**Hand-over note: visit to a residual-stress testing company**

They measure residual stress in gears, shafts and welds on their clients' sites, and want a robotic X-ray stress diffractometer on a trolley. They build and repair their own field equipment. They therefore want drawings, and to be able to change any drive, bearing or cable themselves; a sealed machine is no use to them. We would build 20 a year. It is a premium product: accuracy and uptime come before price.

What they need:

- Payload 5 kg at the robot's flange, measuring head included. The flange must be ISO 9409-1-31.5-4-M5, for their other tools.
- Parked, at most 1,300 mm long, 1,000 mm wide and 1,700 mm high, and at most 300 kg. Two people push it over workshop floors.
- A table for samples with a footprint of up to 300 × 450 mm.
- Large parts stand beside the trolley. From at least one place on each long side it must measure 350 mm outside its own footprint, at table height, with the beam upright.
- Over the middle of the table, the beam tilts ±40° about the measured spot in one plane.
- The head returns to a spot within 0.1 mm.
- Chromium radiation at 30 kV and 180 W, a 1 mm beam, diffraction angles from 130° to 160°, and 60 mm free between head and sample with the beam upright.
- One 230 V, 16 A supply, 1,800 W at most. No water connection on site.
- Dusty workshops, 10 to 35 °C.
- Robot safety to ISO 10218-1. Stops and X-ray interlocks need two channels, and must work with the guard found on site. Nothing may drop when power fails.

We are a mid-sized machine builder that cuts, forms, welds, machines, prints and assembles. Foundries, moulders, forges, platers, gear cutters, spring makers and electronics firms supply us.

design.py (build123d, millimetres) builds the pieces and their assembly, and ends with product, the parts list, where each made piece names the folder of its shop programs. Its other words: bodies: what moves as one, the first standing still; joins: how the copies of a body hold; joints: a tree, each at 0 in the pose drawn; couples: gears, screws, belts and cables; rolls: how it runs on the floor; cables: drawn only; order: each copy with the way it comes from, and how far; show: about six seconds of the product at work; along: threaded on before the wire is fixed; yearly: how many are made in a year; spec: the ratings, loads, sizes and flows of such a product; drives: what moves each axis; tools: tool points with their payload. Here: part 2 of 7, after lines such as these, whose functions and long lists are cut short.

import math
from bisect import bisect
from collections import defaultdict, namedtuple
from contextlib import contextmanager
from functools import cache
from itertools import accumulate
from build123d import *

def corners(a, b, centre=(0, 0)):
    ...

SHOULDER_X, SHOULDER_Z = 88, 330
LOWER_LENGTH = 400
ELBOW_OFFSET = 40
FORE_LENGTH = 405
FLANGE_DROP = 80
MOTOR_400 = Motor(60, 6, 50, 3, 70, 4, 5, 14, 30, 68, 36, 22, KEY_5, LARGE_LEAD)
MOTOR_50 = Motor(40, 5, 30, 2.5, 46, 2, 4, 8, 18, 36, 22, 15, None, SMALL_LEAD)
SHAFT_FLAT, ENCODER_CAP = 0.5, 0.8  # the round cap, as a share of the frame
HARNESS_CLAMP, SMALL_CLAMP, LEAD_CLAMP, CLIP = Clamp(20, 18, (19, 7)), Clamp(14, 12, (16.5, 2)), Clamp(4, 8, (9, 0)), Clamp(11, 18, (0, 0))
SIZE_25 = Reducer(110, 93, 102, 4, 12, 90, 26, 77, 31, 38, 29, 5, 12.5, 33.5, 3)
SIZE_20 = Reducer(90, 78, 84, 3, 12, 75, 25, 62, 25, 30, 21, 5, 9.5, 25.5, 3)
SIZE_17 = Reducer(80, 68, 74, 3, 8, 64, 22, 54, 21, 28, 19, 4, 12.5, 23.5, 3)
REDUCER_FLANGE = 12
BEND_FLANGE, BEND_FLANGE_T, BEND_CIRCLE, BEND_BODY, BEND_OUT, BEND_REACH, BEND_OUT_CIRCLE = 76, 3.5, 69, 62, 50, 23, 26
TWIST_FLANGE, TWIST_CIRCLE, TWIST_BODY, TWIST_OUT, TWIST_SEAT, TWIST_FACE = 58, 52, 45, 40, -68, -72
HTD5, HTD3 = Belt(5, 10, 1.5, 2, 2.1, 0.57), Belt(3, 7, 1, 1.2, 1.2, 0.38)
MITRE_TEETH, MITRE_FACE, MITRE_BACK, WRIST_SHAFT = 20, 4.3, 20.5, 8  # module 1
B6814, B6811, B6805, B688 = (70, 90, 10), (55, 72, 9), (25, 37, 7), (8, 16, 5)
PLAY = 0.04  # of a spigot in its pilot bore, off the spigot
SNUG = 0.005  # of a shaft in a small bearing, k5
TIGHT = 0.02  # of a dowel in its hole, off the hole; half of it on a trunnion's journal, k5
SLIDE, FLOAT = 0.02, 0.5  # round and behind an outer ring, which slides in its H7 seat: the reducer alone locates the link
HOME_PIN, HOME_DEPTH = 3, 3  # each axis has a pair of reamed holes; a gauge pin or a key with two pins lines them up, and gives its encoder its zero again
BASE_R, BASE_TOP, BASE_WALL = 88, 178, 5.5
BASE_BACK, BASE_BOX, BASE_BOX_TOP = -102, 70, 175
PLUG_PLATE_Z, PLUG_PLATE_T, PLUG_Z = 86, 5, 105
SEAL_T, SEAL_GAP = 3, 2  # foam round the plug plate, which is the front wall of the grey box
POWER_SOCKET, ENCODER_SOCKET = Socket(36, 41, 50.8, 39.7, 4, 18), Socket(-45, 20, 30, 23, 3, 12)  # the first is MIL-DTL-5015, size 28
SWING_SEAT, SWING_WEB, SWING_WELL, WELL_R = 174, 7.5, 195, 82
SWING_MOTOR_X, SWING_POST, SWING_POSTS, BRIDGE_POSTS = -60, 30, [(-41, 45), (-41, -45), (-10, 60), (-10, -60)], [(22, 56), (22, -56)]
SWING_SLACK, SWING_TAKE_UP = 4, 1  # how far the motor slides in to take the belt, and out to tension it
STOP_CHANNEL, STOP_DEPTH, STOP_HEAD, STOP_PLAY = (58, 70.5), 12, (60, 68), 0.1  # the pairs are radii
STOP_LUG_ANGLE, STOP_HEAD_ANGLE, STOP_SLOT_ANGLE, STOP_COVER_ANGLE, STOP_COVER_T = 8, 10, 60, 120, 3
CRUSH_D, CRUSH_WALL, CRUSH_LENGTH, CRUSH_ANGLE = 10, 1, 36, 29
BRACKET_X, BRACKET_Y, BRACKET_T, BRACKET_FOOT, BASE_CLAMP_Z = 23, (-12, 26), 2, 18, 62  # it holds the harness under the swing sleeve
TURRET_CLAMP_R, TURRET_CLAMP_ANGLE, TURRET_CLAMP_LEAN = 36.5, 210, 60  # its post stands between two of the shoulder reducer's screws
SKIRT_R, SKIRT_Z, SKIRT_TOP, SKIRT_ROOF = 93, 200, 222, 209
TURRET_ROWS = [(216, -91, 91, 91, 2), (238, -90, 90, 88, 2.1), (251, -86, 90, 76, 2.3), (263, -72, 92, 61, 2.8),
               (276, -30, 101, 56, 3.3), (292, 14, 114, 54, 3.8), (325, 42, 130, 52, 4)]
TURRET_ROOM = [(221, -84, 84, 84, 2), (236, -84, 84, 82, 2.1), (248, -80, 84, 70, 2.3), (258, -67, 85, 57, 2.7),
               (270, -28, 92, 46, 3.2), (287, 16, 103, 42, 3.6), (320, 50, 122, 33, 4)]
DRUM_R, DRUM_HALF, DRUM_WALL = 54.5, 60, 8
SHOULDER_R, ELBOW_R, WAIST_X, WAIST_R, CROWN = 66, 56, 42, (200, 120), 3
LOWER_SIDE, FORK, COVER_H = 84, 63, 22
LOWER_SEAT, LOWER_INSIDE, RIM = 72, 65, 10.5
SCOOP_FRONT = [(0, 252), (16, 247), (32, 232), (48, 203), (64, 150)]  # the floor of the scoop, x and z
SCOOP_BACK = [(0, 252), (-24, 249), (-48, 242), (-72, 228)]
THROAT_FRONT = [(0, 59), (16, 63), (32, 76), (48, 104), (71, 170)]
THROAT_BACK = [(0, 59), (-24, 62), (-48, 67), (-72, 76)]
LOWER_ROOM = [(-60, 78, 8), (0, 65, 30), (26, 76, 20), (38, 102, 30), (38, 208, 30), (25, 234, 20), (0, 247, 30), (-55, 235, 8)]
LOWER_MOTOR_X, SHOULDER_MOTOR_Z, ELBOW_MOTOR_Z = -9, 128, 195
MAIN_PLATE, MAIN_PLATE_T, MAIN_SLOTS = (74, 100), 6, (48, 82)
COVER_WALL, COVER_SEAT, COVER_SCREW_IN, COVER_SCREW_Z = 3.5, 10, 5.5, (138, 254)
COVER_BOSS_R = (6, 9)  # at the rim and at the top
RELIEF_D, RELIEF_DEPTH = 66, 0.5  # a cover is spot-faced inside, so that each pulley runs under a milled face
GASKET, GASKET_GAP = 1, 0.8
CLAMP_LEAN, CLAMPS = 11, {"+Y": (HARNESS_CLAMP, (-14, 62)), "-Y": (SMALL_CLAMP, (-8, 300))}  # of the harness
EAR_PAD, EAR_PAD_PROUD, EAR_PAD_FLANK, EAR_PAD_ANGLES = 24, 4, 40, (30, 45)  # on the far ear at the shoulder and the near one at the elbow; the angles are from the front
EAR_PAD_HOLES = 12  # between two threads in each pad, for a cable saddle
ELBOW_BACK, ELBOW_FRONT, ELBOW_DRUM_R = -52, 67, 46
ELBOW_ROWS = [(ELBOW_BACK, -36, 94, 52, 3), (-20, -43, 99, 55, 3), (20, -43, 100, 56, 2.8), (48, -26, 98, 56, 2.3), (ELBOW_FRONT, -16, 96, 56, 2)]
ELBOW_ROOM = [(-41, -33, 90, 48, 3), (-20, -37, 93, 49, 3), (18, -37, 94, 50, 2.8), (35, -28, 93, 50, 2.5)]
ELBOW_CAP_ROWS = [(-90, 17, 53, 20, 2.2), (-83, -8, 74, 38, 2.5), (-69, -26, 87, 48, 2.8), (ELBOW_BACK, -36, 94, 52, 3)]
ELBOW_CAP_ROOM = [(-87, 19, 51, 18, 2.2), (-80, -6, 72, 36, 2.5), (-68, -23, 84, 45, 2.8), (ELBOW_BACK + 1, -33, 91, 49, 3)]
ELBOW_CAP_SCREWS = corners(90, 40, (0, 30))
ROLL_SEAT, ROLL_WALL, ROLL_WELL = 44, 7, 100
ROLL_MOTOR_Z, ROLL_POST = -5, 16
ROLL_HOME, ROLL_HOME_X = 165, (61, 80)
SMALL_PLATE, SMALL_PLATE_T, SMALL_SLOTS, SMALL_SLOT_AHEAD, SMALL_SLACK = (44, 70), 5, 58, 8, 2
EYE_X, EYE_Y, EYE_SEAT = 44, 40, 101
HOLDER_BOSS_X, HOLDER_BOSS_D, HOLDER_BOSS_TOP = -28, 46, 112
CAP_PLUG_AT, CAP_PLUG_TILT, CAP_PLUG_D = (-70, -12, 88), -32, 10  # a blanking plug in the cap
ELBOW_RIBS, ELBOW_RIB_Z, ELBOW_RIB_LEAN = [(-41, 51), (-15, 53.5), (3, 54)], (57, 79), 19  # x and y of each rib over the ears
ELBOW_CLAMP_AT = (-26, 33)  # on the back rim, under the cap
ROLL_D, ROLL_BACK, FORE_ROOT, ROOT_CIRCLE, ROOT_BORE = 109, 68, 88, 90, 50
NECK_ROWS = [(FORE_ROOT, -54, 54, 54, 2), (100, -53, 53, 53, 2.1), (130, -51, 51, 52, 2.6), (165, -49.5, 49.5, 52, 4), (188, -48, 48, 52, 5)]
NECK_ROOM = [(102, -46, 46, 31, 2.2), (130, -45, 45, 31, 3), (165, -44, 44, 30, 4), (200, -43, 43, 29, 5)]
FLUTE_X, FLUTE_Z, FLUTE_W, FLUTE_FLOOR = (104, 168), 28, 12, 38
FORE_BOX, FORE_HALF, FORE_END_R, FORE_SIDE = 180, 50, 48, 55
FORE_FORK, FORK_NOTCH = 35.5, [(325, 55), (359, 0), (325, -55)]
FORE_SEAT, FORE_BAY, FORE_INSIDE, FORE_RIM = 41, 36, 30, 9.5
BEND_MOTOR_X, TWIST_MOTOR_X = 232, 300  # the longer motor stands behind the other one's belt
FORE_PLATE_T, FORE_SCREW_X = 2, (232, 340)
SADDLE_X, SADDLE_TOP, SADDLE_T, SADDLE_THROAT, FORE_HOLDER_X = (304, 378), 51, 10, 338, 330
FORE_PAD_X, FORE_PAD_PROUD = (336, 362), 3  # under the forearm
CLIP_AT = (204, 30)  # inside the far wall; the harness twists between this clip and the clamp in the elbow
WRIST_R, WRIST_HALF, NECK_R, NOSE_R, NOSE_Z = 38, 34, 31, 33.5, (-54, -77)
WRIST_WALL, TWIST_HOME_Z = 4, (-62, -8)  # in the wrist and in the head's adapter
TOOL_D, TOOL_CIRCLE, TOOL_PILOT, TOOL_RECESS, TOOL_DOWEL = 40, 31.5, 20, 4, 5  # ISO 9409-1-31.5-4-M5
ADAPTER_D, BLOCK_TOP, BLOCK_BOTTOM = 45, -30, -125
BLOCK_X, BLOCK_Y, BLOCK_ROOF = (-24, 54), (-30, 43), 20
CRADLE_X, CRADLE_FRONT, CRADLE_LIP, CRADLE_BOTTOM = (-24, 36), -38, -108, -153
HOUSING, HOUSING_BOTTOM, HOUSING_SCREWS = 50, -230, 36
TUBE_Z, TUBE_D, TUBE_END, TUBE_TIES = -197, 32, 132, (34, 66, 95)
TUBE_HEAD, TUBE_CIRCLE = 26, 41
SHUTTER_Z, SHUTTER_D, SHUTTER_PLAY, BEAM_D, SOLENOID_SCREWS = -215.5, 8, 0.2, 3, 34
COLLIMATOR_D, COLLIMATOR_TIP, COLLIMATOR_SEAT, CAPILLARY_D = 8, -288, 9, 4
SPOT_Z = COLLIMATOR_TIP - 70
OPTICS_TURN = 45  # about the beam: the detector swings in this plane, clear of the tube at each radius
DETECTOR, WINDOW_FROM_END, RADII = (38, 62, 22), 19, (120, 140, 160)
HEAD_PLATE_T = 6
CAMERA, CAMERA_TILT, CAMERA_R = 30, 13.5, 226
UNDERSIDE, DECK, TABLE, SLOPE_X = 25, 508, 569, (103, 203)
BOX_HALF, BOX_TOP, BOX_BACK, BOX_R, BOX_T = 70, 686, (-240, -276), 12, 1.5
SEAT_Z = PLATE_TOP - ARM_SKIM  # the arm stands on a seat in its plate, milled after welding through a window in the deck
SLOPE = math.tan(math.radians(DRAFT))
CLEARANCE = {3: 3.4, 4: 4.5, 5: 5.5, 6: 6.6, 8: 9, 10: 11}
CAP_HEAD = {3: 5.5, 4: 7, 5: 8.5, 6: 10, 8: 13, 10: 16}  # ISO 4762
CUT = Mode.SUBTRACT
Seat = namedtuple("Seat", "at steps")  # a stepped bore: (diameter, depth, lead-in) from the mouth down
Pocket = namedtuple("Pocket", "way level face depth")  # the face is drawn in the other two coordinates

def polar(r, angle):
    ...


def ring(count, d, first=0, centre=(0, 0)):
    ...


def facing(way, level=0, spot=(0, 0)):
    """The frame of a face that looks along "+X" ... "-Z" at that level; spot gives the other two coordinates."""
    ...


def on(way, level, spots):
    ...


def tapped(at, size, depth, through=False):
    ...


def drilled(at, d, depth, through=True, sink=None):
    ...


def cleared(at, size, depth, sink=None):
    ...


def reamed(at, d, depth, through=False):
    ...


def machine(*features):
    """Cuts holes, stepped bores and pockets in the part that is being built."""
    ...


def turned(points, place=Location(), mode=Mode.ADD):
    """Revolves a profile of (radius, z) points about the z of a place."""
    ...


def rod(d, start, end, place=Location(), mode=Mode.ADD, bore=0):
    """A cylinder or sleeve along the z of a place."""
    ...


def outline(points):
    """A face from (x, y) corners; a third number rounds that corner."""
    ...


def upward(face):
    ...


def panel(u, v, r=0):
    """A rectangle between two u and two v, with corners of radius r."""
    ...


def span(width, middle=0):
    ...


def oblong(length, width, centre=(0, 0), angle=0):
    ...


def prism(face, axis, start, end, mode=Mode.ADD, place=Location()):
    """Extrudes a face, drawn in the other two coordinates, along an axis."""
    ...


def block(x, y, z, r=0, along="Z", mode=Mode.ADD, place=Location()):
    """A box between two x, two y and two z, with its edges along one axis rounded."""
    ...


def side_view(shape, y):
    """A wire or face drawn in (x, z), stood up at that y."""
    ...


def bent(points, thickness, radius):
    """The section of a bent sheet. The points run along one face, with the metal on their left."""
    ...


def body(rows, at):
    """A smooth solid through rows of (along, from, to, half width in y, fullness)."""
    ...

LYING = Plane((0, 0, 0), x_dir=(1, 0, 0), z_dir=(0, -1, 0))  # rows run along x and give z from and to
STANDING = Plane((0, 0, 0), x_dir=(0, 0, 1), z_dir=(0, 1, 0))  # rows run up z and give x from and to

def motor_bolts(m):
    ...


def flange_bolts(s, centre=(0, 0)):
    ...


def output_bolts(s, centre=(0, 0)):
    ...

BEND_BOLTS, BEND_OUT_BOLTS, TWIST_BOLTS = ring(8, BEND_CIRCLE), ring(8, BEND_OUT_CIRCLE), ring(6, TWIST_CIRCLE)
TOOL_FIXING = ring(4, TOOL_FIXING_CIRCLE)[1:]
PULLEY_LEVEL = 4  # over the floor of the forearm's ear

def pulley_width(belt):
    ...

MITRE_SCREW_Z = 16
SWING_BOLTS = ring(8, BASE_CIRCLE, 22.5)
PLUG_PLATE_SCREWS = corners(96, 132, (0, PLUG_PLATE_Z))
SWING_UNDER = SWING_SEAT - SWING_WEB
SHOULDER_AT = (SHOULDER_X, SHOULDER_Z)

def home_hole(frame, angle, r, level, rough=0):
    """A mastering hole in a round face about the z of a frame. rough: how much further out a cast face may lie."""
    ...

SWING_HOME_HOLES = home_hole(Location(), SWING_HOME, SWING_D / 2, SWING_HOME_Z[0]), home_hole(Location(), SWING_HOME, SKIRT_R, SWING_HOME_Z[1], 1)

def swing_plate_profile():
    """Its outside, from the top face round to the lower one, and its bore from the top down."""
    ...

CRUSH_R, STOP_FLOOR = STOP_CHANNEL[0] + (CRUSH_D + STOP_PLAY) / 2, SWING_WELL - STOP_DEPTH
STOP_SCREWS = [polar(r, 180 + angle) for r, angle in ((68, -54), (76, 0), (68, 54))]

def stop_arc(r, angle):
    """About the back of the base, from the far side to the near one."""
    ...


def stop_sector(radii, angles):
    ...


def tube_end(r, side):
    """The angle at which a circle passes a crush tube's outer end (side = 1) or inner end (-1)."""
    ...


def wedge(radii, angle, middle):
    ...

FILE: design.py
def stop_channel():
    """Its ends are square to the tubes."""
    inner, outer = stop_arc(STOP_CHANNEL[0], tube_end(STOP_CHANNEL[0], 1)), stop_arc(STOP_CHANNEL[1], CRUSH_ANGLE)
    far, near = (outer @ t + (outer % t) * (side * (CRUSH_LENGTH / 2 + STOP_PLAY)) for t, side in ((0, -1), (1, 1)))
    ends = [Edge.make_line(a, b) for a, b in ((inner @ 1, near), (near, outer @ 1), (outer @ 0, far), (far, inner @ 0))]
    face = Face(Wire([inner, *ends[:2], outer, *ends[2:]]))
    return upward(face.fillet_2d(2.4, face.vertices().sort_by(Axis.X)[-4:]))


def stop_slider_foot():
    radii = STOP_CHANNEL[0] + STOP_PLAY, STOP_CHANNEL[1] - STOP_PLAY
    return stop_sector(radii, [tube_end(r, -1) for r in radii])


def stop_slider_head():
    return wedge(STOP_HEAD, STOP_HEAD_ANGLE, 180)


SLIDER_Z = STOP_FLOOR, SWING_WELL - 2 * STOP_PLAY, SKIRT_ROOF - 3 * STOP_PLAY


def make_stop_slider():
    """The turret's roof lies close over its head, and keeps it from tipping."""
    with BuildPart() as part:
        prism(stop_slider_foot(), "Z", *SLIDER_Z[:2])
        prism(stop_slider_head(), "Z", *SLIDER_Z[1:])
    return part.part


def make_crush_tube():
    with BuildPart() as part:
        rod(CRUSH_D, *span(CRUSH_LENGTH), bore=CRUSH_D - 2 * CRUSH_WALL)
    return part.part


def stop_cover_cuts():
    return [cleared(on("+Z", SWING_WELL + STOP_COVER_T, STOP_SCREWS), 4, STOP_COVER_T, (9,))]


def make_stop_cover():
    with BuildPart() as part:
        with BuildSketch(Plane.XY.offset(SWING_WELL)) as sketch:
            add(stop_sector((SIZE_25.flange / 2 + 0.5, WELL_R - 0.5), [STOP_COVER_ANGLE / 2] * 2))
            fillet(sketch.vertices(), 3)
            SlotArc(stop_arc(sum(STOP_HEAD) / 2, STOP_SLOT_ANGLE / 2), STOP_HEAD[1] - STOP_HEAD[0] + 1.2, mode=CUT)
        extrude(amount=STOP_COVER_T)
        machine(*stop_cover_cuts())
    return part.part


SWING_BOLT_SEAT = BASE_TOP + 8


def swing_plate_cuts():
    return [Pocket("+Z", SWING_WELL, stop_channel(), STOP_DEPTH), tapped(on("+Z", SWING_WELL, STOP_SCREWS), 4, 8),
            cleared(on("+Z", SWING_WELL, SWING_BOLTS), 5, SWING_WELL - BASE_TOP, (9.5, SWING_WELL - SWING_BOLT_SEAT)),
            cleared(on("-Z", SWING_UNDER, output_bolts(SIZE_25)), SIZE_25.screw, SWING_WEB),
            tapped(on("-Z", SWING_UNDER, SWING_POSTS + BRIDGE_POSTS), 5, 11)]


def make_swing_plate():
    outside, bore = swing_plate_profile()
    with BuildPart() as part:
        turned(outside + bore[::-1])
        machine(*swing_plate_cuts(), SWING_HOME_HOLES[0])
    return part.part


def motor_seat_cuts(m, thickness):
    """The pilot and the threads of a motor at the origin."""
    return [Seat(facing("-Z"), [(m.pilot, thickness, 0.3)]), tapped(on("-Z", 0, motor_bolts(m)), m.screw, thickness, True)]


SLEEVE_SEAT, SLEEVE_BORE, SLEEVE_COLLAR = 27, 24, 3  # ten leads fill 44% of it
BRIDGE_UNDER = SWING_UNDER - SWING_POST - MAIN_PLATE_T
BRACKET_SCREWS = [(BRACKET_X + 10, y) for y in (BRACKET_Y[0] + 7, BRACKET_Y[1] - 7)]
BASE_CLAMP = facing("-X", BRACKET_X, (0, BASE_CLAMP_Z))


def sleeve_screws(d, centre=(0, 0)):
    return ring(2, d + 10, 90, centre)


def swing_motor_plate_blank():
    """The motor stands at the origin. The plate is forked round the sleeve, and slides on slots to tension the belt."""
    half = [(-32, 32, 4), (10, 54, 6), (40, 67, 20), (60, 67, 4), (60, 53, 4), (32, 34, 6)]
    slot = CLEARANCE[5] + SWING_SLACK + SWING_TAKE_UP
    slots = [oblong(slot, CLEARANCE[5], (x - SWING_MOTOR_X + (SWING_TAKE_UP - SWING_SLACK) / 2, y)).outer_wire() for x, y in SWING_POSTS]
    return Face(outline([(x, -y, r) for x, y, r in half] + half[::-1]).outer_wire(), slots)


def make_swing_motor_plate():
    with BuildPart() as part:
        extrude(swing_motor_plate_blank(), MAIN_PLATE_T)
        machine(*motor_seat_cuts(MOTOR_400, MAIN_PLATE_T))
    return part.part


def sleeve_bridge_blank():
    """The origin is on the swing axis."""
    x, y = BRIDGE_POSTS[0]
    half = [(-19, 14, 12), (x - 9, y - 12, 10), (x - 9, y + 9, 6), (x + 9, y + 9, 6), (BRACKET_X + BRACKET_FOOT, BRACKET_Y[1], 20)]
    return outline([(u, -v, r) for u, v, r in half] + half[::-1])


def sleeve_bridge_cuts():
    return [Seat(facing("-Z"), [(SLEEVE_SEAT, MAIN_PLATE_T, 0.3)]), tapped(on("-Z", 0, sleeve_screws(SLEEVE_SEAT)), 3, MAIN_PLATE_T, True),
            cleared(on("-Z", 0, BRIDGE_POSTS), 5, MAIN_PLATE_T, (11.2,)), tapped(on("-Z", 0, BRACKET_SCREWS), 4, MAIN_PLATE_T, True)]


def make_sleeve_bridge():  # two countersunk screws centre it, and it stays when the motor slides or comes out
    with BuildPart() as part:
        extrude(sleeve_bridge_blank(), MAIN_PLATE_T)
        machine(*sleeve_bridge_cuts())
    return part.part


def make_harness_bracket():
    """It hangs under the bridge; the harness twists between its clamp and the turret's."""
    with BuildPart() as part:
        prism(bent([(BRACKET_X + BRACKET_FOOT, BRIDGE_UNDER), (BRACKET_X, BRIDGE_UNDER), (BRACKET_X, BASE_CLAMP_Z - 14)], BRACKET_T, BRACKET_T), "Y", *BRACKET_Y)
        machine(cleared(on("+Z", BRIDGE_UNDER, BRACKET_SCREWS), 4, BRACKET_T), drilled([BASE_CLAMP * Pos(HARNESS_CLAMP.screw)], CLINCH_HOLE, BRACKET_T))
    return part.part


def sleeve_profile(d, hollow, length, seat):
    """A sleeve that keeps the harness off a reducer's fast hollow shaft; two screws hold its collar."""
    r, bore = d / 2, hollow / 2
    outside = [(r - 0.8, length), (r - 0.3, length - 0.5), (r - 0.3, seat + 1), (r - 0.05, seat), (r - 0.05, 0), (r + 8.5, 0), (r + 8.5, -SLEEVE_COLLAR)]
    return outside, [(bore, length), (bore, 1 - SLEEVE_COLLAR), (bore + 1, -SLEEVE_COLLAR)]


def sleeve_holes(d):
    return cleared(on("-Z", -SLEEVE_COLLAR, sleeve_screws(d)), 3, SLEEVE_COLLAR)


def swing_sleeve_profile():
    return sleeve_profile(SLEEVE_SEAT, SLEEVE_BORE, 90, MAIN_PLATE_T)


def make_swing_sleeve():
    outside, bore = swing_sleeve_profile()
    with BuildPart() as part:
        turned(outside + bore[::-1])
        machine(sleeve_holes(SLEEVE_SEAT))
    return part.part


BATTERY_BOARD, BATTERY_BOARD_AT, BATTERY_BOARD_HOLES = (52, 40), (0, 156), corners(44, 32)  # at the top, under the lid of the grey box
BATTERY_PLUGS = {"encoders": (-12, -8), "battery": (0, -8), "new battery": (12, -8)}
BATTERY_AT, BATTERY_FOOT, SOCKET_T, SOCKET_IN = (-8, 94), 2.5, 3, 14
BATTERY_LEAD, BATTERY_LEAD_AT = 3, (ENCODER_SOCKET.y, 131)  # it goes through the plate, to the motors' side of the encoder socket
ARM_EARTH_AT = (48, 64)


def plug_plate_outline(grow=0):
    inset = SEAL_GAP - grow
    return panel(span(2 * (BOX_HALF - BOX_T - inset)), (DECK - SEAT_Z + inset, BOX_TOP - BOX_T - SEAT_Z - inset), 1 + grow)


def plug_plate_cuts():
    outer = BASE_BACK - PLUG_PLATE_T
    small = [(BATTERY_BOARD_AT[0] + u, BATTERY_BOARD_AT[1] + v) for u, v in BATTERY_BOARD_HOLES] + ring(2, 66, 90, BATTERY_AT)
    cuts = [cleared(on("-X", outer, PLUG_PLATE_SCREWS), 4, PLUG_PLATE_T), tapped(on("-X", outer, small), 3, PLUG_PLATE_T, True), tapped(on("-X", outer, [ARM_EARTH_AT]), 5, PLUG_PLATE_T, True),
            drilled(on("-X", outer, [BATTERY_LEAD_AT]), 10, PLUG_PLATE_T)._replace(jig=True)]
    for s in (POWER_SOCKET, ENCODER_SOCKET):
        cuts += [drilled(on("-X", outer, [(s.y, PLUG_Z)]), s.shell + 0.5, PLUG_PLATE_T), tapped(on("-X", outer, corners(s.holes, s.holes, (s.y, PLUG_Z))), s.screw, PLUG_PLATE_T, True)]
    return cuts


def make_plug_plate():
    with BuildPart() as part:
        prism(plug_plate_outline(), "X", BASE_BACK - PLUG_PLATE_T, BASE_BACK)
        machine(*plug_plate_cuts())
    return part.part


def make_box_seal():
    with BuildPart() as part:
        prism(plug_plate_outline(SEAL_T) - plug_plate_outline(), "X", BASE_BACK - PLUG_PLATE_T, BASE_BACK - 1)
    return part.part


def drum(r):
    return [(0, -DRUM_HALF), (r, -DRUM_HALF), (r + DRUM_HALF * SLOPE, 0), (r, DRUM_HALF), (0, DRUM_HALF)]


def trunnion_turn(s):
    """The shoulder's trunnion, on the far side, is turned by one hole to meet its threads."""
    return 360 / s.count * (s is SIZE_25)


def home_spot(s, centre):
    """On the trunnion's bolt circle. A pin goes through ear and drum when the lower arm is upright, or the forearm square to it."""
    return ring(1, s.circle, -trunnion_turn(s), centre)


def drum_cuts(s, bearing, centre, side):
    """The reducer's seat on one side of a drum; on the other the ball bearing's, through which the reducer is screwed."""
    near, far = ("-Y", "+Y")[::1 if side < 0 else -1]
    seat = DRUM_HALF - LOWER_SEAT + s.reach
    return [reamed(on(far, -side * DRUM_HALF, home_spot(s, centre)), HOME_PIN, 2 * HOME_DEPTH),
            Seat(facing(near, side * DRUM_HALF, centre), [(s.out, seat, 0.5), (s.out_circle - 14, seat + DRUM_WALL + 3, 0)]),
            Seat(facing(far, -side * DRUM_HALF, centre), [(bearing[1] + SLIDE, bearing[2] + FLOAT, 0.5), (s.out_circle + CAP_HEAD[s.screw] + 1.5, 2 * DRUM_HALF - seat - DRUM_WALL, 0)]),
            cleared(on(far, side * (DRUM_HALF - seat - DRUM_WALL), output_bolts(s, centre)), s.screw, DRUM_WALL)]


@cache
def turret_skin():
    with BuildPart() as part:
        turned([(0, SKIRT_Z), (SKIRT_R, SKIRT_Z), (SKIRT_R, SKIRT_TOP), (SKIRT_R - 5, SKIRT_TOP + 5), (0, SKIRT_TOP + 8)])
        add(body(TURRET_ROWS, STANDING))
        turned(drum(DRUM_R), facing("+Y", 0, SHOULDER_AT))
    return part.part


@cache
def turret_room():
    with BuildPart() as part:
        add(body(TURRET_ROOM, STANDING))
        rod(2 * DRUM_R + 4, -DRUM_HALF, -35.5, facing("+Y", 0, SHOULDER_AT), CUT)
        revolve((Plane.XZ * outline([(0, -36), (DRUM_R - 5, -36, 4), (DRUM_R - 5, 45, 4), (0, 45)])).moved(facing("+Y", 0, SHOULDER_AT)),
                Axis((SHOULDER_X, 0, SHOULDER_Z), (0, 1, 0)))
    return part.part


def skirt_recess():
    """The stop's lug stays standing in it."""
    with BuildSketch() as sketch:
        Circle(SKIRT_R - 7)
        add(wedge((STOP_HEAD[0], SKIRT_R), STOP_LUG_ANGLE, 0), mode=CUT)
        fillet(sketch.vertices().group_by(Axis.X)[-1], 8.5)
    return sketch.face()


SHOULDER_WEB = SIZE_25.reach - LOWER_SEAT
TURRET_POST_AT = ring(1, 2 * TURRET_CLAMP_R, TURRET_CLAMP_ANGLE, SHOULDER_AT)[0]
TURRET_POST_THREAD = tapped(on("-Y", SHOULDER_WEB, [TURRET_POST_AT]), 4, DRUM_WALL, True)


def turret_cuts():
    seat = SWING_SEAT + SIZE_25.reach + REDUCER_FLANGE
    return [Pocket("-Z", SKIRT_Z, skirt_recess(), SKIRT_ROOF - SKIRT_Z),
            Seat(facing("-Z", SKIRT_ROOF), [(SIZE_25.flange, seat - SKIRT_ROOF, 0.5), (84, 14, 0)]),
            tapped(on("-Z", seat, flange_bolts(SIZE_25)), SIZE_25.screw, TURRET_ROOM[0][0] - seat, True),
            *drum_cuts(SIZE_25, B6814, SHOULDER_AT, -1)]


def make_turret():
    with BuildPart() as part:
        add(turret_skin())
        add(turret_room(), mode=CUT)
        machine(*turret_cuts(), SWING_HOME_HOLES[1], TURRET_POST_THREAD)
    return part.part


# ================================================================ lower arm; the origin is on the shoulder axis
ELBOW_AT = (0, LOWER_LENGTH)
BACK_ANGLE = 180 - math.degrees(math.asin((SHOULDER_R - ELBOW_R) / LOWER_LENGTH))


def lower_outline(grow=0):
    """The side view: two round ends, a straight back and a waisted front."""
    big, small, waist, top = SHOULDER_R + grow, ELBOW_R + grow, WAIST_X + grow, Vector(ELBOW_AT)
    low, high = (math.degrees(math.acos((WAIST_X + w) / (r + w))) for r, w in zip((SHOULDER_R, ELBOW_R), WAIST_R))
    a, d = Vector(polar(big, low)), top + Vector(polar(small, -high))
    b, c = Vector(waist, polar(SHOULDER_R + WAIST_R[0], low)[1]), Vector(waist, LOWER_LENGTH - polar(ELBOW_R + WAIST_R[1], high)[1])
    e, f = top + Vector(polar(small, BACK_ANGLE)), Vector(polar(big, BACK_ANGLE))
    return Wire([Edge.make_tangent_arc(a, Vector(polar(1, low + 90)), b), Edge.make_line(b, c), Edge.make_tangent_arc(c, (0, 1), d),
                 Edge.make_three_point_arc(d, top + Vector(0, small), e), Edge.make_line(e, f), Edge.make_three_point_arc(f, (0, -big), a)])


def cover_screws():
    """Each screw of a side cover: x, z and the direction of the rim beside it."""
    low = [(*polar(SHOULDER_R - COVER_SCREW_IN, a), a) for a in (30, 180, 270)]
    high = [(x, LOWER_LENGTH + z, a) for a in (90, 180, 330) for x, z in [polar(ELBOW_R - COVER_SCREW_IN, a)]]
    back = lambda z: COVER_SCREW_IN - SHOULDER_R + (SHOULDER_R - ELBOW_R) * z / LOWER_LENGTH
    return low + high + [(WAIST_X - COVER_SCREW_IN, z, 0) for z in COVER_SCREW_Z] + [(back(z), z, 180) for z in COVER_SCREW_Z]


def scoop_section(x, floor):
    """The shield-shaped gap of the upper fork, in which the forearm lies when it folds down."""
    half = FORK + abs(x) * SLOPE
    side = [(half, 335), (half - 5, floor + 40), (half - 21, floor + 8)]
    points = [Vector(x, y, z) for y, z in [*side, (0, floor), *((-y, z) for y, z in side[::-1])]]
    a, b = Vector(x, half, 470), Vector(x, -half, 470)
    return Wire([Edge.make_line(a, points[0]), Edge.make_spline(points, [(0, 0, -1), (0, 0, 1)]), Edge.make_line(points[-1], b), Edge.make_line(b, a)])


def throat_section(x, roof):
    half = FORK + abs(x) * SLOPE
    return Plane.YZ.offset(x) * outline([(-half, -80), (half, -80), (half, roof, 6), (-half, roof, 6)]).outer_wire()


EAR_PADS = [(Pos(0, 0, z) * Rot(0, -angle, 0), r, side * ((FORK + LOWER_SIDE) / 2 + 1)) for r, z, side, angle in zip((SHOULDER_R, ELBOW_R), (0, LOWER_LENGTH), (1, -1), EAR_PAD_ANGLES)]
EAR_PAD_THREADS = tapped([frame * facing("+X", r + EAR_PAD_PROUD, (y, z)) for frame, r, y in EAR_PADS for z in span(EAR_PAD_HOLES)], 4, 6)._replace(jig=True)


def ear_pad(r, y):
    """It stands on +x of a rim; its flanks slope, so that it draws from the sand."""
    foot = EAR_PAD_PROUD + 5
    run = foot / math.tan(math.radians(EAR_PAD_FLANK))
    faces = [(r + EAR_PAD_PROUD - foot, 17, EAR_PAD + 2 * run), (r + EAR_PAD_PROUD, 15, EAR_PAD)]
    return Solid.make_loft([Plane.YZ.offset(x) * panel(span(wide, y), span(long), 3).outer_wire() for x, wide, long in faces], True)


@cache
def lower_arm_skin():
    with BuildPart() as part:
        add(Solid.make_loft([side_view(lower_outline(grow), y) for y, grow in ((-LOWER_SIDE, 0), (0, CROWN), (LOWER_SIDE, 0))]))
        for shape, rows in ((scoop_section, SCOOP_FRONT), (scoop_section, SCOOP_BACK), (throat_section, THROAT_FRONT), (throat_section, THROAT_BACK)):
            add(Solid.make_loft([shape(*row) for row in rows]), mode=CUT)
        for frame, r, y in EAR_PADS:
            add(frame * ear_pad(r, y))
    return part.part


@cache
def lower_arm_room():
    with BuildPart() as part:
        prism(outline(LOWER_ROOM), "Y", -LOWER_INSIDE, LOWER_INSIDE)
        fillet(part.faces().filter_by(Plane.XZ).edges(), 4)
    return part.part


def main_plate_screws(z):
    return corners(*MAIN_SLOTS, (LOWER_MOTOR_X, z))


def clamp_place(way):
    """A harness clamp on the floor of one side's recess."""
    return facing(way, LOWER_SEAT if way == "+Y" else -LOWER_SEAT, CLAMPS[way][1]) * Rot(0, 0, 180 - CLAMP_LEAN if way == "+Y" else -CLAMP_LEAN / 2)


def lower_arm_cuts():
    """Each side has one reducer, its motor and belt, and the other joint's trunnion."""
    cuts, web = [], LOWER_SEAT - FORK
    for way, sign, driven, motor_z, hatch_z in (("-Y", -1, SIZE_25, SHOULDER_MOTOR_Z, 206), ("+Y", 1, SIZE_20, ELBOW_MOTOR_Z, 100)):
        seat = sign * LOWER_SEAT
        cuts += [Pocket(way, sign * LOWER_SIDE, upward(Face(lower_outline(-RIM))), LOWER_SIDE - LOWER_SEAT),
                 Pocket(way, seat, panel((LOWER_MOTOR_X - 40, LOWER_MOTOR_X + 32), span(66, motor_z), 7), LOWER_SEAT - LOWER_INSIDE + 1),
                 Pocket(way, seat, panel((LOWER_MOTOR_X - 38, LOWER_MOTOR_X + 32), span(46, hatch_z), 9), LOWER_SEAT - LOWER_INSIDE + 1),
                 tapped(on(way, seat, main_plate_screws(motor_z)), 5, 9),
                 tapped([clamp_place(way) * Pos(CLAMPS[way][0].screw)], 4, 6.5),
                 tapped(on(way, sign * LOWER_SIDE, [screw[:2] for screw in cover_screws()]), 4, 7)]
        for s, centre in ((SIZE_25, (0, 0)), (SIZE_20, ELBOW_AT)):
            cuts += [Seat(facing(way, seat, centre), [(s.pilot, web + 0.5, 0.5)]),
                     tapped(on(way, seat, flange_bolts(s, centre)[::1 if s is driven else 2]), s.screw, web, True)]
            cuts += [reamed(on(way, seat, home_spot(s, centre)), HOME_PIN, web, True)] * (s is not driven)
    encoder = (LOWER_MOTOR_X - 27, LOWER_MOTOR_X + 27), span(54, SHOULDER_MOTOR_Z)  # the shoulder motor's encoder reaches into the far wall
    return [*cuts, Pocket("+Y", LOWER_SEAT, panel(*encoder, 22), LOWER_SEAT - LOWER_INSIDE + 1)]


def make_lower_arm():
    with BuildPart() as part:
        add(lower_arm_skin())
        add(lower_arm_room(), mode=CUT)
        machine(*lower_arm_cuts(), EAR_PAD_THREADS)
    return part.part


def cover_dish(inset, edge):
    with BuildPart() as part:
        loft([Face(lower_outline(-0.5 - inset)), Pos(0, 0, COVER_H - inset) * Face(lower_outline(-2.5 - inset))], ruled=True)
        fillet(part.faces().sort_by(Axis.Z)[-1].edges(), edge)
    return part.part


def cover_boss_r(z):
    return COVER_BOSS_R[0] + (COVER_BOSS_R[1] - COVER_BOSS_R[0]) * z / COVER_H


@cache
def cover_room():
    """A boss stands in it at each screw."""
    with BuildPart() as part:
        add(cover_dish(COVER_WALL, 5))
        for x, y, _ in cover_screws():
            turned([(0, 0), *((cover_boss_r(z), z) for z in (0, COVER_H)), (0, COVER_H)], Pos(x, y), CUT)
    return part.part


@cache
def cover_skin():
    """For the near side; z stands up from its rim."""
    return cover_dish(0, 8.5)


def cover_cuts(hand):
    """hand: 1 for the near cover, -1 for the far one."""
    screws = [(hand * x, y, 90 - hand * (90 - a)) for x, y, a in cover_screws()]
    notches = [Pocket("+Z", COVER_H, oblong(19, 9, tuple(Vector(x, y) + Vector(polar(5, a)))[:2], a), COVER_H - COVER_SEAT) for x, y, a in screws]
    return [*notches, cleared(on("+Z", COVER_SEAT, [screw[:2] for screw in screws]), 4, COVER_SEAT)]


def cover_reliefs(hand):
    """Over the pulleys of the shoulder in the near cover, and of the elbow in the far one."""
    pulleys = [(0, 0), (LOWER_MOTOR_X, SHOULDER_MOTOR_Z)] if hand > 0 else [ELBOW_AT, (-LOWER_MOTOR_X, ELBOW_MOTOR_Z)]
    return [Seat(place, [(RELIEF_D, RELIEF_DEPTH, 0)]) for place in on("-Z", COVER_H - COVER_WALL, pulleys)]


def make_near_cover():
    with BuildPart() as part:
        add(cover_skin())
        add(cover_room(), mode=CUT)
        machine(*cover_cuts(1), *cover_reliefs(1))
    return part.part


def make_far_cover():
    with BuildPart() as part:
        add(cover_skin())
        add(cover_room(), mode=CUT)
        mirror(about=Plane.YZ, mode=Mode.REPLACE)
        machine(*cover_cuts(-1), *cover_reliefs(-1))
    return part.part


def make_lower_gasket():
    with BuildPart() as part:
        extrude(upward(Face(lower_outline(-0.5), [lower_outline(-RIM)])), GASKET)
        machine(cleared(on("+Z", GASKET, [screw[:2] for screw in cover_screws()]), 4, GASKET))
    return part.part


def main_plate_blank():
    blank = panel(span(MAIN_PLATE[0]), span(MAIN_PLATE[1]), 5)
    return Face(blank.outer_wire(), [oblong(8.5, CLEARANCE[5], spot, 90).outer_wire() for spot in corners(*MAIN_SLOTS)])


def make_main_motor_plate():
    with BuildPart() as part:
        extrude(main_plate_blank(), MAIN_PLATE_T)
        machine(*motor_seat_cuts(MOTOR_400, MAIN_PLATE_T))
    return part.part


TRUNNION_FLANGE = 6


def trunnion_profile(s, bearing):
    """z = 0 lies on the ear; the ball bearing is pressed on the journal up to its shoulder, and the harness passes through."""
    journal, step, spigot = (bearing[0] + TIGHT / 2) / 2, LOWER_SEAT - DRUM_HALF, (s.pilot - PLAY) / 2
    end, bore = -step - bearing[2], bearing[0] / 2 - 5
    outside = [(s.flange / 2 - 0.5, TRUNNION_FLANGE), (s.flange / 2, TRUNNION_FLANGE - 0.5), (s.flange / 2, 0), (spigot, 0), (spigot, -6.5), (spigot - 0.5, -7),
               (journal + 2.5, -7), (journal + 2.5, -step), (journal, -step), (journal, end + 0.8), (journal - 0.8, end)]
    return outside, [(bore + 9, TRUNNION_FLANGE), (bore, -3), (bore, end + 1), (bore + 1, end)]


def trunnion_cuts(s):
    return [cleared(on("+Z", TRUNNION_FLANGE, flange_bolts(s)[::2]), s.screw, TRUNNION_FLANGE), drilled(on("+Z", TRUNNION_FLANGE, ring(1, s.circle)), HOME_PIN + 0.5, TRUNNION_FLANGE)]


def make_shoulder_trunnion():
    outside, bore = trunnion_profile(SIZE_25, B6814)
    with BuildPart() as part:
        turned(outside + bore[::-1])
        machine(*trunnion_cuts(SIZE_25))
    return part.part


def make_elbow_trunnion():
    outside, bore = trunnion_profile(SIZE_20, B6811)
    with BuildPart() as part:
        turned(outside + bore[::-1])
        machine(*trunnion_cuts(SIZE_20))
    return part.part


# ================================================================ elbow housing; the origin is on the elbow axis
ROLL_AT = (0, ELBOW_OFFSET)
ROLL_INNER = ROLL_SEAT - ROLL_WALL
ROLL_POSTS = [(y, ROLL_MOTOR_Z + SMALL_SLOT_AHEAD) for y in span(SMALL_SLOTS)]
EYES = [(EYE_X, y) for y in (-EYE_Y, EYE_Y)]

ELBOW_CLAMP = facing("-X", ELBOW_BACK, ELBOW_CLAMP_AT) * Rot(0, 0, 180)
ROLL_HOME_HOLES = home_hole(facing("+X", 0, ROLL_AT), ROLL_HOME, ELBOW_ROWS[-1][3], ROLL_HOME_X[0], 1.5), home_hole(Location(), ROLL_HOME, ROLL_D / 2, ROLL_HOME_X[1])


@cache
def elbow_skin():
    with BuildPart() as part:
        add(body(ELBOW_ROWS, LYING))
        turned(drum(ELBOW_DRUM_R), facing("+Y"))
        rod(HOLDER_BOSS_D, 70, HOLDER_BOSS_TOP, Pos(HOLDER_BOSS_X, 0))
        lugs = outline([(EYE_X - 11, -EYE_Y - 11, 10), (EYE_X + 11, -EYE_Y - 11, 10), (EYE_X + 13, 0), (EYE_X + 11, EYE_Y + 11, 10), (EYE_X - 11, EYE_Y + 11, 10), (EYE_X - 13, 0)])
        prism(lugs, "Z", ELBOW_OFFSET + 14, EYE_SEAT)
        long = ELBOW_RIB_Z[1] - ELBOW_RIB_Z[0]
        for x, y in ELBOW_RIBS:
            for side in (1, -1):
                turned([(0, 0), (3, 5), (3, long - 5), (0, long)], Pos(x, side * y, ELBOW_RIB_Z[0]) * Rot(side * ELBOW_RIB_LEAN, 0, 0))
    return part.part


@cache
def elbow_room():
    with BuildPart() as part:
        add(body(ELBOW_ROOM, LYING))
        rod(2 * ELBOW_DRUM_R - 4, 37, DRUM_HALF, facing("+Y"), CUT)
        rod(2 * ELBOW_DRUM_R - 4, 46, DRUM_HALF, facing("-Y"), CUT)
    return part.part


def elbow_cuts():
    return [*drum_cuts(SIZE_20, B6811, (0, 0), 1),
            Seat(facing("+X", ELBOW_FRONT, ROLL_AT), [(ROLL_WELL, ELBOW_FRONT - ROLL_SEAT - 5, 0), (SIZE_17.out, ELBOW_FRONT - ROLL_SEAT, 0.5), (42, ELBOW_FRONT - ROLL_INNER + 3, 0)]),
            Pocket("-X", ELBOW_BACK, panel(span(76), (-29, 78), 14), 12),
            Pocket("-X", ELBOW_BACK + 12, panel(span(71), (-7, 75), 11), ROLL_INNER - ELBOW_BACK - 12),
            cleared(on("+X", ROLL_SEAT, output_bolts(SIZE_17, ROLL_AT)), SIZE_17.screw, ROLL_WALL),
            tapped(on("+X", ROLL_SEAT + 5, ROLL_POSTS), 4, ROLL_WALL + 5, True),
            tapped([*on("-X", ELBOW_BACK, ELBOW_CAP_SCREWS), ELBOW_CLAMP * Pos(SMALL_CLAMP.screw)], 4, 8),
            tapped(on("+Z", EYE_SEAT, EYES), 8, 15),
            tapped(on("+Z", HOLDER_BOSS_TOP, [(HOLDER_BOSS_X, 0)]), 8, 10)]


def make_elbow_housing():
    with BuildPart() as part:
        add(elbow_skin())
        add(elbow_room(), mode=CUT)
        machine(*elbow_cuts(), ROLL_HOME_HOLES[0])
    return part.part


ELBOW_CAP_SEAT, CAP_BOSS = 4, 7
CAP_PLUG = Pos(CAP_PLUG_AT) * Rot(0, CAP_PLUG_TILT, 0)


def make_blanking_plug():
    """Its slit skirt snaps behind the boss."""
    r, barb = CAP_PLUG_D / 2 - 0.2, -CAP_BOSS - 0.2
    with BuildPart() as part:
        turned([(0, 3), (5, 3), (6.5, 1.5), (6.5, 0), (r, 0), (r, barb), (r + 0.6, barb), (r - 0.4, barb - 2), (r - 0.9, barb - 2), (r - 0.9, 0), (0, 0)])
        for turn in (0, 90):
            block(span(2 * CAP_PLUG_D), span(2), (barb - 2, 0), mode=CUT, place=Rot(0, 0, turn))
    return part.part


def make_elbow_cap():
    with BuildPart() as room:
        add(body(ELBOW_CAP_ROOM, LYING))
        for place in on("-X", ELBOW_BACK, ELBOW_CAP_SCREWS):
            rod(12.5, -2, 40, place, CUT)
    with BuildPart() as part:
        add(body(ELBOW_CAP_ROWS, LYING))
        add(room.part, mode=CUT)
        rod(CAP_PLUG_D + 6, -CAP_BOSS, 0, CAP_PLUG)
        machine(cleared(on("-X", ELBOW_BACK - ELBOW_CAP_SEAT, ELBOW_CAP_SCREWS), 4, ELBOW_CAP_SEAT), drilled([CAP_PLUG], CAP_PLUG_D, CAP_BOSS))
        for y, z in ELBOW_CAP_SCREWS:
            prism(oblong(20, 8.5, (y + math.copysign(5.75, y), z)), "X", ELBOW_BACK - ELBOW_CAP_SEAT, ELBOW_BACK - 40, CUT)
    return part.part


def small_plate_blank():
    blank = panel(span(SMALL_PLATE[0]), span(SMALL_PLATE[1]), 4)
    return Face(blank.outer_wire(), [oblong(CLEARANCE[4] + 2 * SMALL_SLACK, CLEARANCE[4], (SMALL_SLOT_AHEAD, y)).outer_wire() for y in span(SMALL_SLOTS)])


def make_small_motor_plate():
    with BuildPart() as part:
        extrude(small_plate_blank(), SMALL_PLATE_T)
        machine(*motor_seat_cuts(MOTOR_50, SMALL_PLATE_T))
    return part.part


# ================================================================ forearm; the origin is on the roll axis, above the elbow
ROLL_FACE = ROLL_SEAT + SIZE_17.reach + REDUCER_FLANGE
ROOT_BOLTS, ROOT_DOWEL = ring(6, ROOT_CIRCLE + 4), [(0, ROOT_CIRCLE / 2 + 2)]
ROLL_SLEEVE_SEAT, ROLL_SLEEVE_BORE = 17, 14  # four leads fill 42% of it
WRIST_AT = (FORE_LENGTH, 0)
BEND_HOME = 180 / len(BEND_BOLTS)  # between two screws; a pin goes through ear and wrist when the flange looks down
SADDLE_SCREWS = corners(SADDLE_X[1] - SADDLE_X[0] - 18, 96, (sum(SADDLE_X) / 2, 0))


def roll_flange_profile():
    """Along its own z, which is the forearm's x."""
    r, spigot, well = ROLL_D / 2, (ROOT_BORE - PLAY) / 2, SIZE_17.flange / 2
    outside = [(r - 1, ROLL_BACK), (r, ROLL_BACK + 1), (r, FORE_ROOT - 1), (r - 1, FORE_ROOT), (spigot, FORE_ROOT), (spigot, FORE_ROOT + 2.5), (spigot - 0.5, FORE_ROOT + 3)]
    bore = [(well + 0.5, ROLL_BACK), (well, ROLL_BACK + 0.5), (well, ROLL_FACE), (16, ROLL_FACE), (16, ROLL_FACE + 6), (ROLL_SLEEVE_SEAT / 2, ROLL_FACE + 6),
            (ROLL_SLEEVE_SEAT / 2, FORE_ROOT + 2.5), (ROLL_SLEEVE_SEAT / 2 + 0.5, FORE_ROOT + 3)]
    return outside, bore


def roll_flange_cuts():
    return [tapped(on("+Z", FORE_ROOT, flange_bolts(SIZE_17)), SIZE_17.screw, FORE_ROOT - ROLL_FACE, True),
            reamed(on("+Z", FORE_ROOT, ROOT_DOWEL), 4, 6), tapped(on("+Z", FORE_ROOT + 3, sleeve_screws(ROLL_SLEEVE_SEAT)), 3, FORE_ROOT - ROLL_FACE - 3, True),
            cleared(on("-Z", ROLL_BACK, ROOT_BOLTS), 5, FORE_ROOT - ROLL_BACK, (9.5, 8))]


def make_roll_flange():
    outside, bore = roll_flange_profile()
    with BuildPart() as part:
        turned(outside + bore[::-1])
        machine(*roll_flange_cuts(), ROLL_HOME_HOLES[1])
    return part.part


def roll_sleeve_profile():
    return sleeve_profile(ROLL_SLEEVE_SEAT, ROLL_SLEEVE_BORE, 70, 7)


def make_roll_sleeve():
    outside, bore = roll_sleeve_profile()
    with BuildPart() as part:
        turned(outside + bore[::-1])
        machine(sleeve_holes(ROLL_SLEEVE_SEAT))
    return part.part


def fore_outline(grow=0, corner=3):
    """The side view: square behind, round about the wrist."""
    back, r = FORE_BOX - grow, FORE_END_R + grow
    angle = 90 - math.degrees(math.asin((FORE_HALF - FORE_END_R) / (FORE_LENGTH - FORE_BOX)))
    x, z = polar(r, angle)
    a, b, c, d = Vector(back, FORE_HALF + grow), Vector(FORE_LENGTH + x, z), Vector(FORE_LENGTH + x, -z), Vector(back, -FORE_HALF - grow)
    face = Face(Wire([Edge.make_line(a, b), Edge.make_three_point_arc(b, (FORE_LENGTH + r, 0), c), Edge.make_line(c, d), Edge.make_line(d, a)]))
    return upward(face.fillet_2d(corner, face.vertices().group_by(Axis.X)[0]))


def fore_screws():
    rim = lambda x: FORE_HALF - (FORE_HALF - FORE_END_R) * (x - FORE_BOX) / (FORE_LENGTH - FORE_BOX) - FORE_RIM / 2
    pairs = [(FORE_BOX + FORE_RIM / 2, 39), *((x, rim(x)) for x in (*FORE_SCREW_X, FORE_LENGTH))]
    return [(x, side * z) for x, z in pairs for side in (1, -1)] + [(FORE_LENGTH + FORE_END_R - FORE_RIM / 2, 0)]


@cache
def fore_skin():
    """Before the fork is opened."""
    grown = FORE_SIDE * SLOPE
    with BuildPart() as flute:
        with BuildSketch():
            SlotOverall(FLUTE_X[1] - FLUTE_X[0], FLUTE_W)
        extrude(amount=20, taper=-8)
        fillet(flute.faces().sort_by(Axis.Z)[0].edges(), 4)
    with BuildPart() as part:
        add(body(NECK_ROWS, LYING))
        add([flute.part.moved(facing(way, sign * FLUTE_FLOOR, (sum(FLUTE_X) / 2, z))) for way, sign in (("+Y", 1), ("-Y", -1)) for z in (FLUTE_Z, -FLUTE_Z)], mode=CUT)
        loft([side_view(fore_outline(grow, 3 + grow), y) for y, grow in ((-FORE_SIDE, 0), (0, grown), (FORE_SIDE, 0))], ruled=True)
        pad = [(SADDLE_X[0], -FORE_SIDE), (SADDLE_X[1], -FORE_SIDE), (SADDLE_X[1] + grown, 0), (SADDLE_X[1], FORE_SIDE), (SADDLE_X[0], FORE_SIDE), (SADDLE_X[0] - grown, 0)]
        prism(outline(pad), "Z", FORE_END_R - 4, SADDLE_TOP)
        under = lambda grow: panel((FORE_PAD_X[0] - grow, FORE_PAD_X[1] + grow), (-FORE_END_R - FORE_PAD_PROUD - grow, 4 - FORE_END_R))
        loft([side_view(under(grow), y) for y, grow in ((-FORE_SIDE, 0), (0, grown), (FORE_SIDE, 0))], ruled=True)
    return part.part


def fork_gap(beyond=30):
    (x, z), middle, _ = FORK_NOTCH
    end = FORE_LENGTH + FORE_END_R + beyond
    return outline([(x, z + beyond), (x, z), (*middle, 20), (x, -z), (x, -z - beyond), (end, -z - beyond), (end, z + beyond)])


@cache
def fore_room():
    wall, (x, z), middle = 7, FORK_NOTCH[0], FORK_NOTCH[1]
    with BuildPart() as part:
        bay = outline([(FORE_BOX + 6, 45, 5), (FORE_BOX + 6, -45, 5), (x - 1, -44, 5), (middle[0] - wall, 0, 16), (x - 1, 44, 5)])
        prism(bay, "Y", -FORE_INSIDE, FORE_INSIDE)
        fillet(part.faces().filter_by(Plane.XZ).edges(), 3)
        add(body(NECK_ROOM, LYING))
        block((NECK_ROOM[0][0] + 2, FORE_BOX - 2), span(92), span(30), 9, "X")
    return part.part


def small_plate_screws(x):
    return [(x + SMALL_SLOT_AHEAD, z) for z in span(SMALL_SLOTS)]


def forearm_cuts():
    cuts = [Seat(facing("-X", FORE_ROOT), [(ROOT_BORE, 17, 0.5)]), tapped(on("-X", FORE_ROOT, ROOT_BOLTS), 5, 10), reamed(on("-X", FORE_ROOT, ROOT_DOWEL), 4, 7),
            tapped(on("+Z", SADDLE_TOP, SADDLE_SCREWS), 4, 8), reamed(on("+Y", FORE_SEAT, ring(1, BEND_CIRCLE, BEND_HOME, WRIST_AT)), HOME_PIN, FORE_SEAT - FORE_FORK, True),
            cleared(on("+Y", FORE_BAY, [CLIP_AT]), 4, FORE_BAY - FORE_INSIDE)]
    for way, sign, motor_x in (("-Y", -1, BEND_MOTOR_X), ("+Y", 1, TWIST_MOTOR_X)):
        cuts += [Pocket(way, sign * FORE_SIDE, fore_outline(-FORE_RIM, 7), FORE_SIDE - FORE_SEAT),
                 Pocket(way, sign * FORE_SEAT, panel((BEND_MOTOR_X - 36, TWIST_MOTOR_X + 26), span(73), 7), FORE_SEAT - FORE_BAY),
                 Pocket(way, sign * FORE_BAY, panel((BEND_MOTOR_X - 34, TWIST_MOTOR_X + 22), span(44), 6.5), FORE_BAY - FORE_INSIDE + 1),
                 Seat(facing(way, sign * FORE_SEAT, WRIST_AT), [(BEND_BODY, FORE_SEAT - FORE_FORK + 0.5, 0.5)]),
                 tapped(on(way, sign * FORE_SEAT, ring(len(BEND_BOLTS), BEND_CIRCLE, 0, WRIST_AT)), 3, FORE_SEAT - FORE_FORK, True),
                 tapped(on(way, sign * FORE_BAY, small_plate_screws(motor_x)), 4, FORE_BAY - FORE_INSIDE, True),
                 tapped(on(way, sign * FORE_SIDE, fore_screws()), 3, 7)]
    return cuts


def make_forearm():
    with BuildPart() as part:
        add(fore_skin())
        prism(fork_gap(), "Y", -FORE_FORK, FORE_FORK, CUT)
        add(fore_room(), mode=CUT)
        machine(*forearm_cuts())
    return part.part


def make_forearm_plate():
    with BuildPart() as part:
        extrude(fore_outline(-0.5), FORE_PLATE_T)
        machine(cleared(on("+Z", FORE_PLATE_T, fore_screws()), 3, FORE_PLATE_T))
    return part.part


def make_forearm_gasket():
    with BuildPart() as part:
        extrude(fore_outline(-0.5) - fore_outline(-FORE_RIM, 7), GASKET)
        machine(cleared(on("+Z", GASKET, fore_screws()), 3, GASKET))
    return part.part


def holder_saddle_blank():
    """Forked, so that the wrist can bend up through it."""
    (x0, x1), side = SADDLE_X, FORE_SIDE - 1
    return outline([(x0, -side, 4), (x1, -side, 4), (x1, -FORE_FORK - 3, 3), (SADDLE_THROAT, -FORE_FORK - 3, 4), (SADDLE_THROAT, FORE_FORK + 3, 4), (x1, FORE_FORK + 3, 3), (x1, side, 4), (x0, side, 4)])


def holder_saddle_cuts():
    return [cleared(on("+Z", SADDLE_T, SADDLE_SCREWS), 4, SADDLE_T, (8, 4)), tapped(on("+Z", SADDLE_T, [(FORE_HOLDER_X, 0)]), 8, SADDLE_T, True)]


def make_holder_saddle():
    with BuildPart() as part:
        extrude(holder_saddle_blank(), SADDLE_T)
        machine(*holder_saddle_cuts())
    return part.part


# ================================================================ wrist; the origin is its centre
BEND_FACE = FORE_SEAT - BEND_REACH
TWIST_HOME_HOLES = home_hole(Location(), 90, NOSE_R, TWIST_HOME_Z[0], 1), home_hole(Location(), 90, ADAPTER_D / 2, TWIST_HOME_Z[1])


@cache
def wrist_skin():
    with BuildPart() as part:
        rod(2 * WRIST_R, -WRIST_HALF, WRIST_HALF, facing("+Y"))
        turned([(0, 0), (NECK_R, 0), (NECK_R, NOSE_Z[0] + 4), (NOSE_R, NOSE_Z[0]), (NOSE_R, NOSE_Z[1] + 2), (NOSE_R - 2, NOSE_Z[1]), (0, NOSE_Z[1])])
    return part.part


def wrist_cuts():
    inner = BEND_FACE - WRIST_WALL
    return [Seat(facing("-Y", -WRIST_HALF), [(BEND_BODY + 2, 8, 0.5), (BEND_OUT, WRIST_HALF - BEND_FACE, 0.5), (16, WRIST_HALF - inner + 3, 0)]),
            Seat(facing("+Y", WRIST_HALF), [(B6805[1] + SLIDE, B6805[2] + FLOAT, 0.5), (33, WRIST_HALF + inner, 0)]),
            reamed(on("+Y", WRIST_HALF, ring(1, BEND_CIRCLE, BEND_HOME)), HOME_PIN, 2 * HOME_DEPTH),
            cleared(on("-Y", -BEND_FACE, BEND_OUT_BOLTS), 3, WRIST_WALL),
            Seat(facing("-Z", NOSE_Z[1]), [(TWIST_FLANGE, TWIST_SEAT - NOSE_Z[1], 0.5), (TWIST_BODY, 37, 0.5), (26, -NOSE_Z[1] - 8, 0)]),
            tapped(on("-Z", TWIST_SEAT, TWIST_BOLTS), 3, 8)]


def make_wrist():
    with BuildPart() as part:
        add(wrist_skin())
        machine(*wrist_cuts(), TWIST_HOME_HOLES[0])
    return part.part


def wrist_trunnion_profile():
    """z = 0 lies on the ear. It carries the wrist's ball bearing outside and the cross shaft's two inside."""
    spigot, journal, small = (BEND_BODY - PLAY) / 2, (B6805[0] + TIGHT / 2) / 2, (B688[1] + SLIDE / 2) / 2
    step, end = WRIST_HALF - FORE_SEAT, MITRE_BACK - FORE_SEAT
    outside = [(BEND_FLANGE / 2 - 0.5, BEND_FLANGE_T), (BEND_FLANGE / 2, BEND_FLANGE_T - 0.5), (BEND_FLANGE / 2, 0), (spigot, 0), (spigot, -4.5), (spigot - 0.5, -5),
               (journal + 1.7, -5), (journal + 1.7, step), (journal, step), (journal, end + 0.5), (journal - 0.5, end)]
    top = BEND_FLANGE_T - B688[2]
    bore = [(small + 0.3, BEND_FLANGE_T), (small, BEND_FLANGE_T - 0.3), (small, top), (6.5, top), (6.5, end + B688[2]), (small, end + B688[2]), (small, end + 0.3), (small + 0.3, end)]
    return outside, bore


def wrist_trunnion_cuts():
    return [cleared(on("+Z", BEND_FLANGE_T, BEND_BOLTS), 3, BEND_FLANGE_T), drilled(on("+Z", BEND_FLANGE_T, ring(1, BEND_CIRCLE, -BEND_HOME)), HOME_PIN + 0.5, BEND_FLANGE_T)]


def make_wrist_trunnion():
    outside, bore = wrist_trunnion_profile()
    with BuildPart() as part:
        turned(outside + bore[::-1])
        machine(*wrist_trunnion_cuts())
    return part.part


CROSS_SHAFT = (9, FORE_SEAT + PULLEY_LEVEL + pulley_width(HTD3))


def cross_shaft_profile():
    r, (start, end) = WRIST_SHAFT / 2, CROSS_SHAFT
    return [(r - 0.5, end), (r + SNUG / 2, end - 0.5), (r + SNUG / 2, start + 0.5), (r - 0.5, start)], []


def cross_shaft_cuts():
    """Flats for the set screws of the mitre gear and the pulley."""
    return [Pocket("+X", WRIST_SHAFT / 2, panel(span(3 * WRIST_SHAFT), span(6, z), 2.9), SHAFT_FLAT) for z in (MITRE_SCREW_Z, CROSS_SHAFT[1] - pulley_width(HTD3) / 2)]


def make_cross_shaft():
    outside, _ = cross_shaft_profile()
    with BuildPart() as part:
        turned([(0, CROSS_SHAFT[1]), *outside, (0, CROSS_SHAFT[0])])
        machine(*cross_shaft_cuts())
    return part.part


TOOL_BOLTS, TOOL_DOWEL_AT = ring(4, TOOL_CIRCLE, 45), ring(4, TOOL_CIRCLE)[:1]
TOOL_T = FLANGE_DROP + TWIST_FACE


def tool_flange_profile():
    """z = 0 is the tool face."""
    r, spigot = TOOL_D / 2, (TOOL_PILOT / 2 - PLAY) / 2
    outside = [(r - 0.5, 0), (r, 0.5), (r, TOOL_T - 0.5), (r - 0.5, TOOL_T), (spigot, TOOL_T), (spigot, TOOL_T + 2.7), (spigot - 0.3, TOOL_T + 3)]
    return outside, [(TOOL_PILOT / 2 + 0.5, 0), (TOOL_PILOT / 2, 0.5), (TOOL_PILOT / 2, TOOL_RECESS), (3, TOOL_RECESS), (3, TOOL_T + 3)]


def tool_flange_cuts():
    return [cleared(on("-Z", 0, TOOL_FIXING), 4, TOOL_T, (7.5, 4.5)), tapped(on("-Z", 0, TOOL_BOLTS), 5, TOOL_T, True), reamed(on("-Z", 0, TOOL_DOWEL_AT), TOOL_DOWEL, TOOL_T, True)]


def make_tool_flange():
    outside, bore = tool_flange_profile()
    with BuildPart() as part:
        turned(outside + bore[::-1])
        machine(*tool_flange_cuts())
    return part.part


# ================================================================ diffraction head; the origin is the middle of the tool flange
HEAD_BACK = BLOCK_Y[1]
CRADLE_BOLTS, LIP_BOLTS = [(x, HEAD_BACK - 5) for x in (-14, 28)], [(x, BLOCK_BOTTOM + 9) for x in (-8, 20)]
OPTICS = Rot(0, 0, OPTICS_TURN)  # the frame of head plate, arc, detector and laser
DETECTOR_Y = (-WINDOW_FROM_END, DETECTOR[1] - WINDOW_FROM_END)
ARC_FRONT, PLATE_FRONT, PLATE_BACK = (DETECTOR_Y[1] + k * HEAD_PLATE_T for k in (1, 2, 3))
BRACKET_SPOTS = corners(22, 13, (17, (BLOCK_BOTTOM + CRADLE_BOTTOM) / 2))
BRACKET_BOLTS, BRACKET_DOWELS = BRACKET_SPOTS[::2], BRACKET_SPOTS[1::2]
JUNCTION_BOLTS, LEAD_HOLE = [(x, 4) for x in (-10, 22)], (-3, 29)
TUBE_BOLTS = ring(3, TUBE_CIRCLE, 30, (0, TUBE_Z))
SOLENOID_BOLTS = ring(2, SOLENOID_SCREWS, 0, (0, SHUTTER_Z))
TUBE_RIM, COLLIMATOR_SCREW_Z = 3, HOUSING_BOTTOM + COLLIMATOR_SEAT / 2
# Dowels lead from the tool flange to collimator and arc; the cradle's lip stands for a second one at the block
ADAPTER_DOWEL, BLOCK_DOWEL, HOUSING_DOWELS, DOWEL_IN = [(0, -TOOL_CIRCLE / 2)], [(7, HEAD_BACK - 5)], [(10, 21), (-10, -21)], 6
ADAPTER_GRIP = 9


def from_spot(r, angle, across=0):
    """x and z of a place at that distance from the measuring spot and that angle from the beam."""
    (z, x), (dx, dz) = polar(r, angle), polar(across, -angle)
    return x + dx, SPOT_Z + z + dz


CAMERA_BOLTS = [from_spot(CAMERA_R + along, -CAMERA_TILT) for along in (-9, 9)]


def aimed(angle):
    """A frame at the spot, whose z leans from the beam toward +x."""
    return Pos(0, 0, SPOT_Z) * Rot(0, angle, 0)
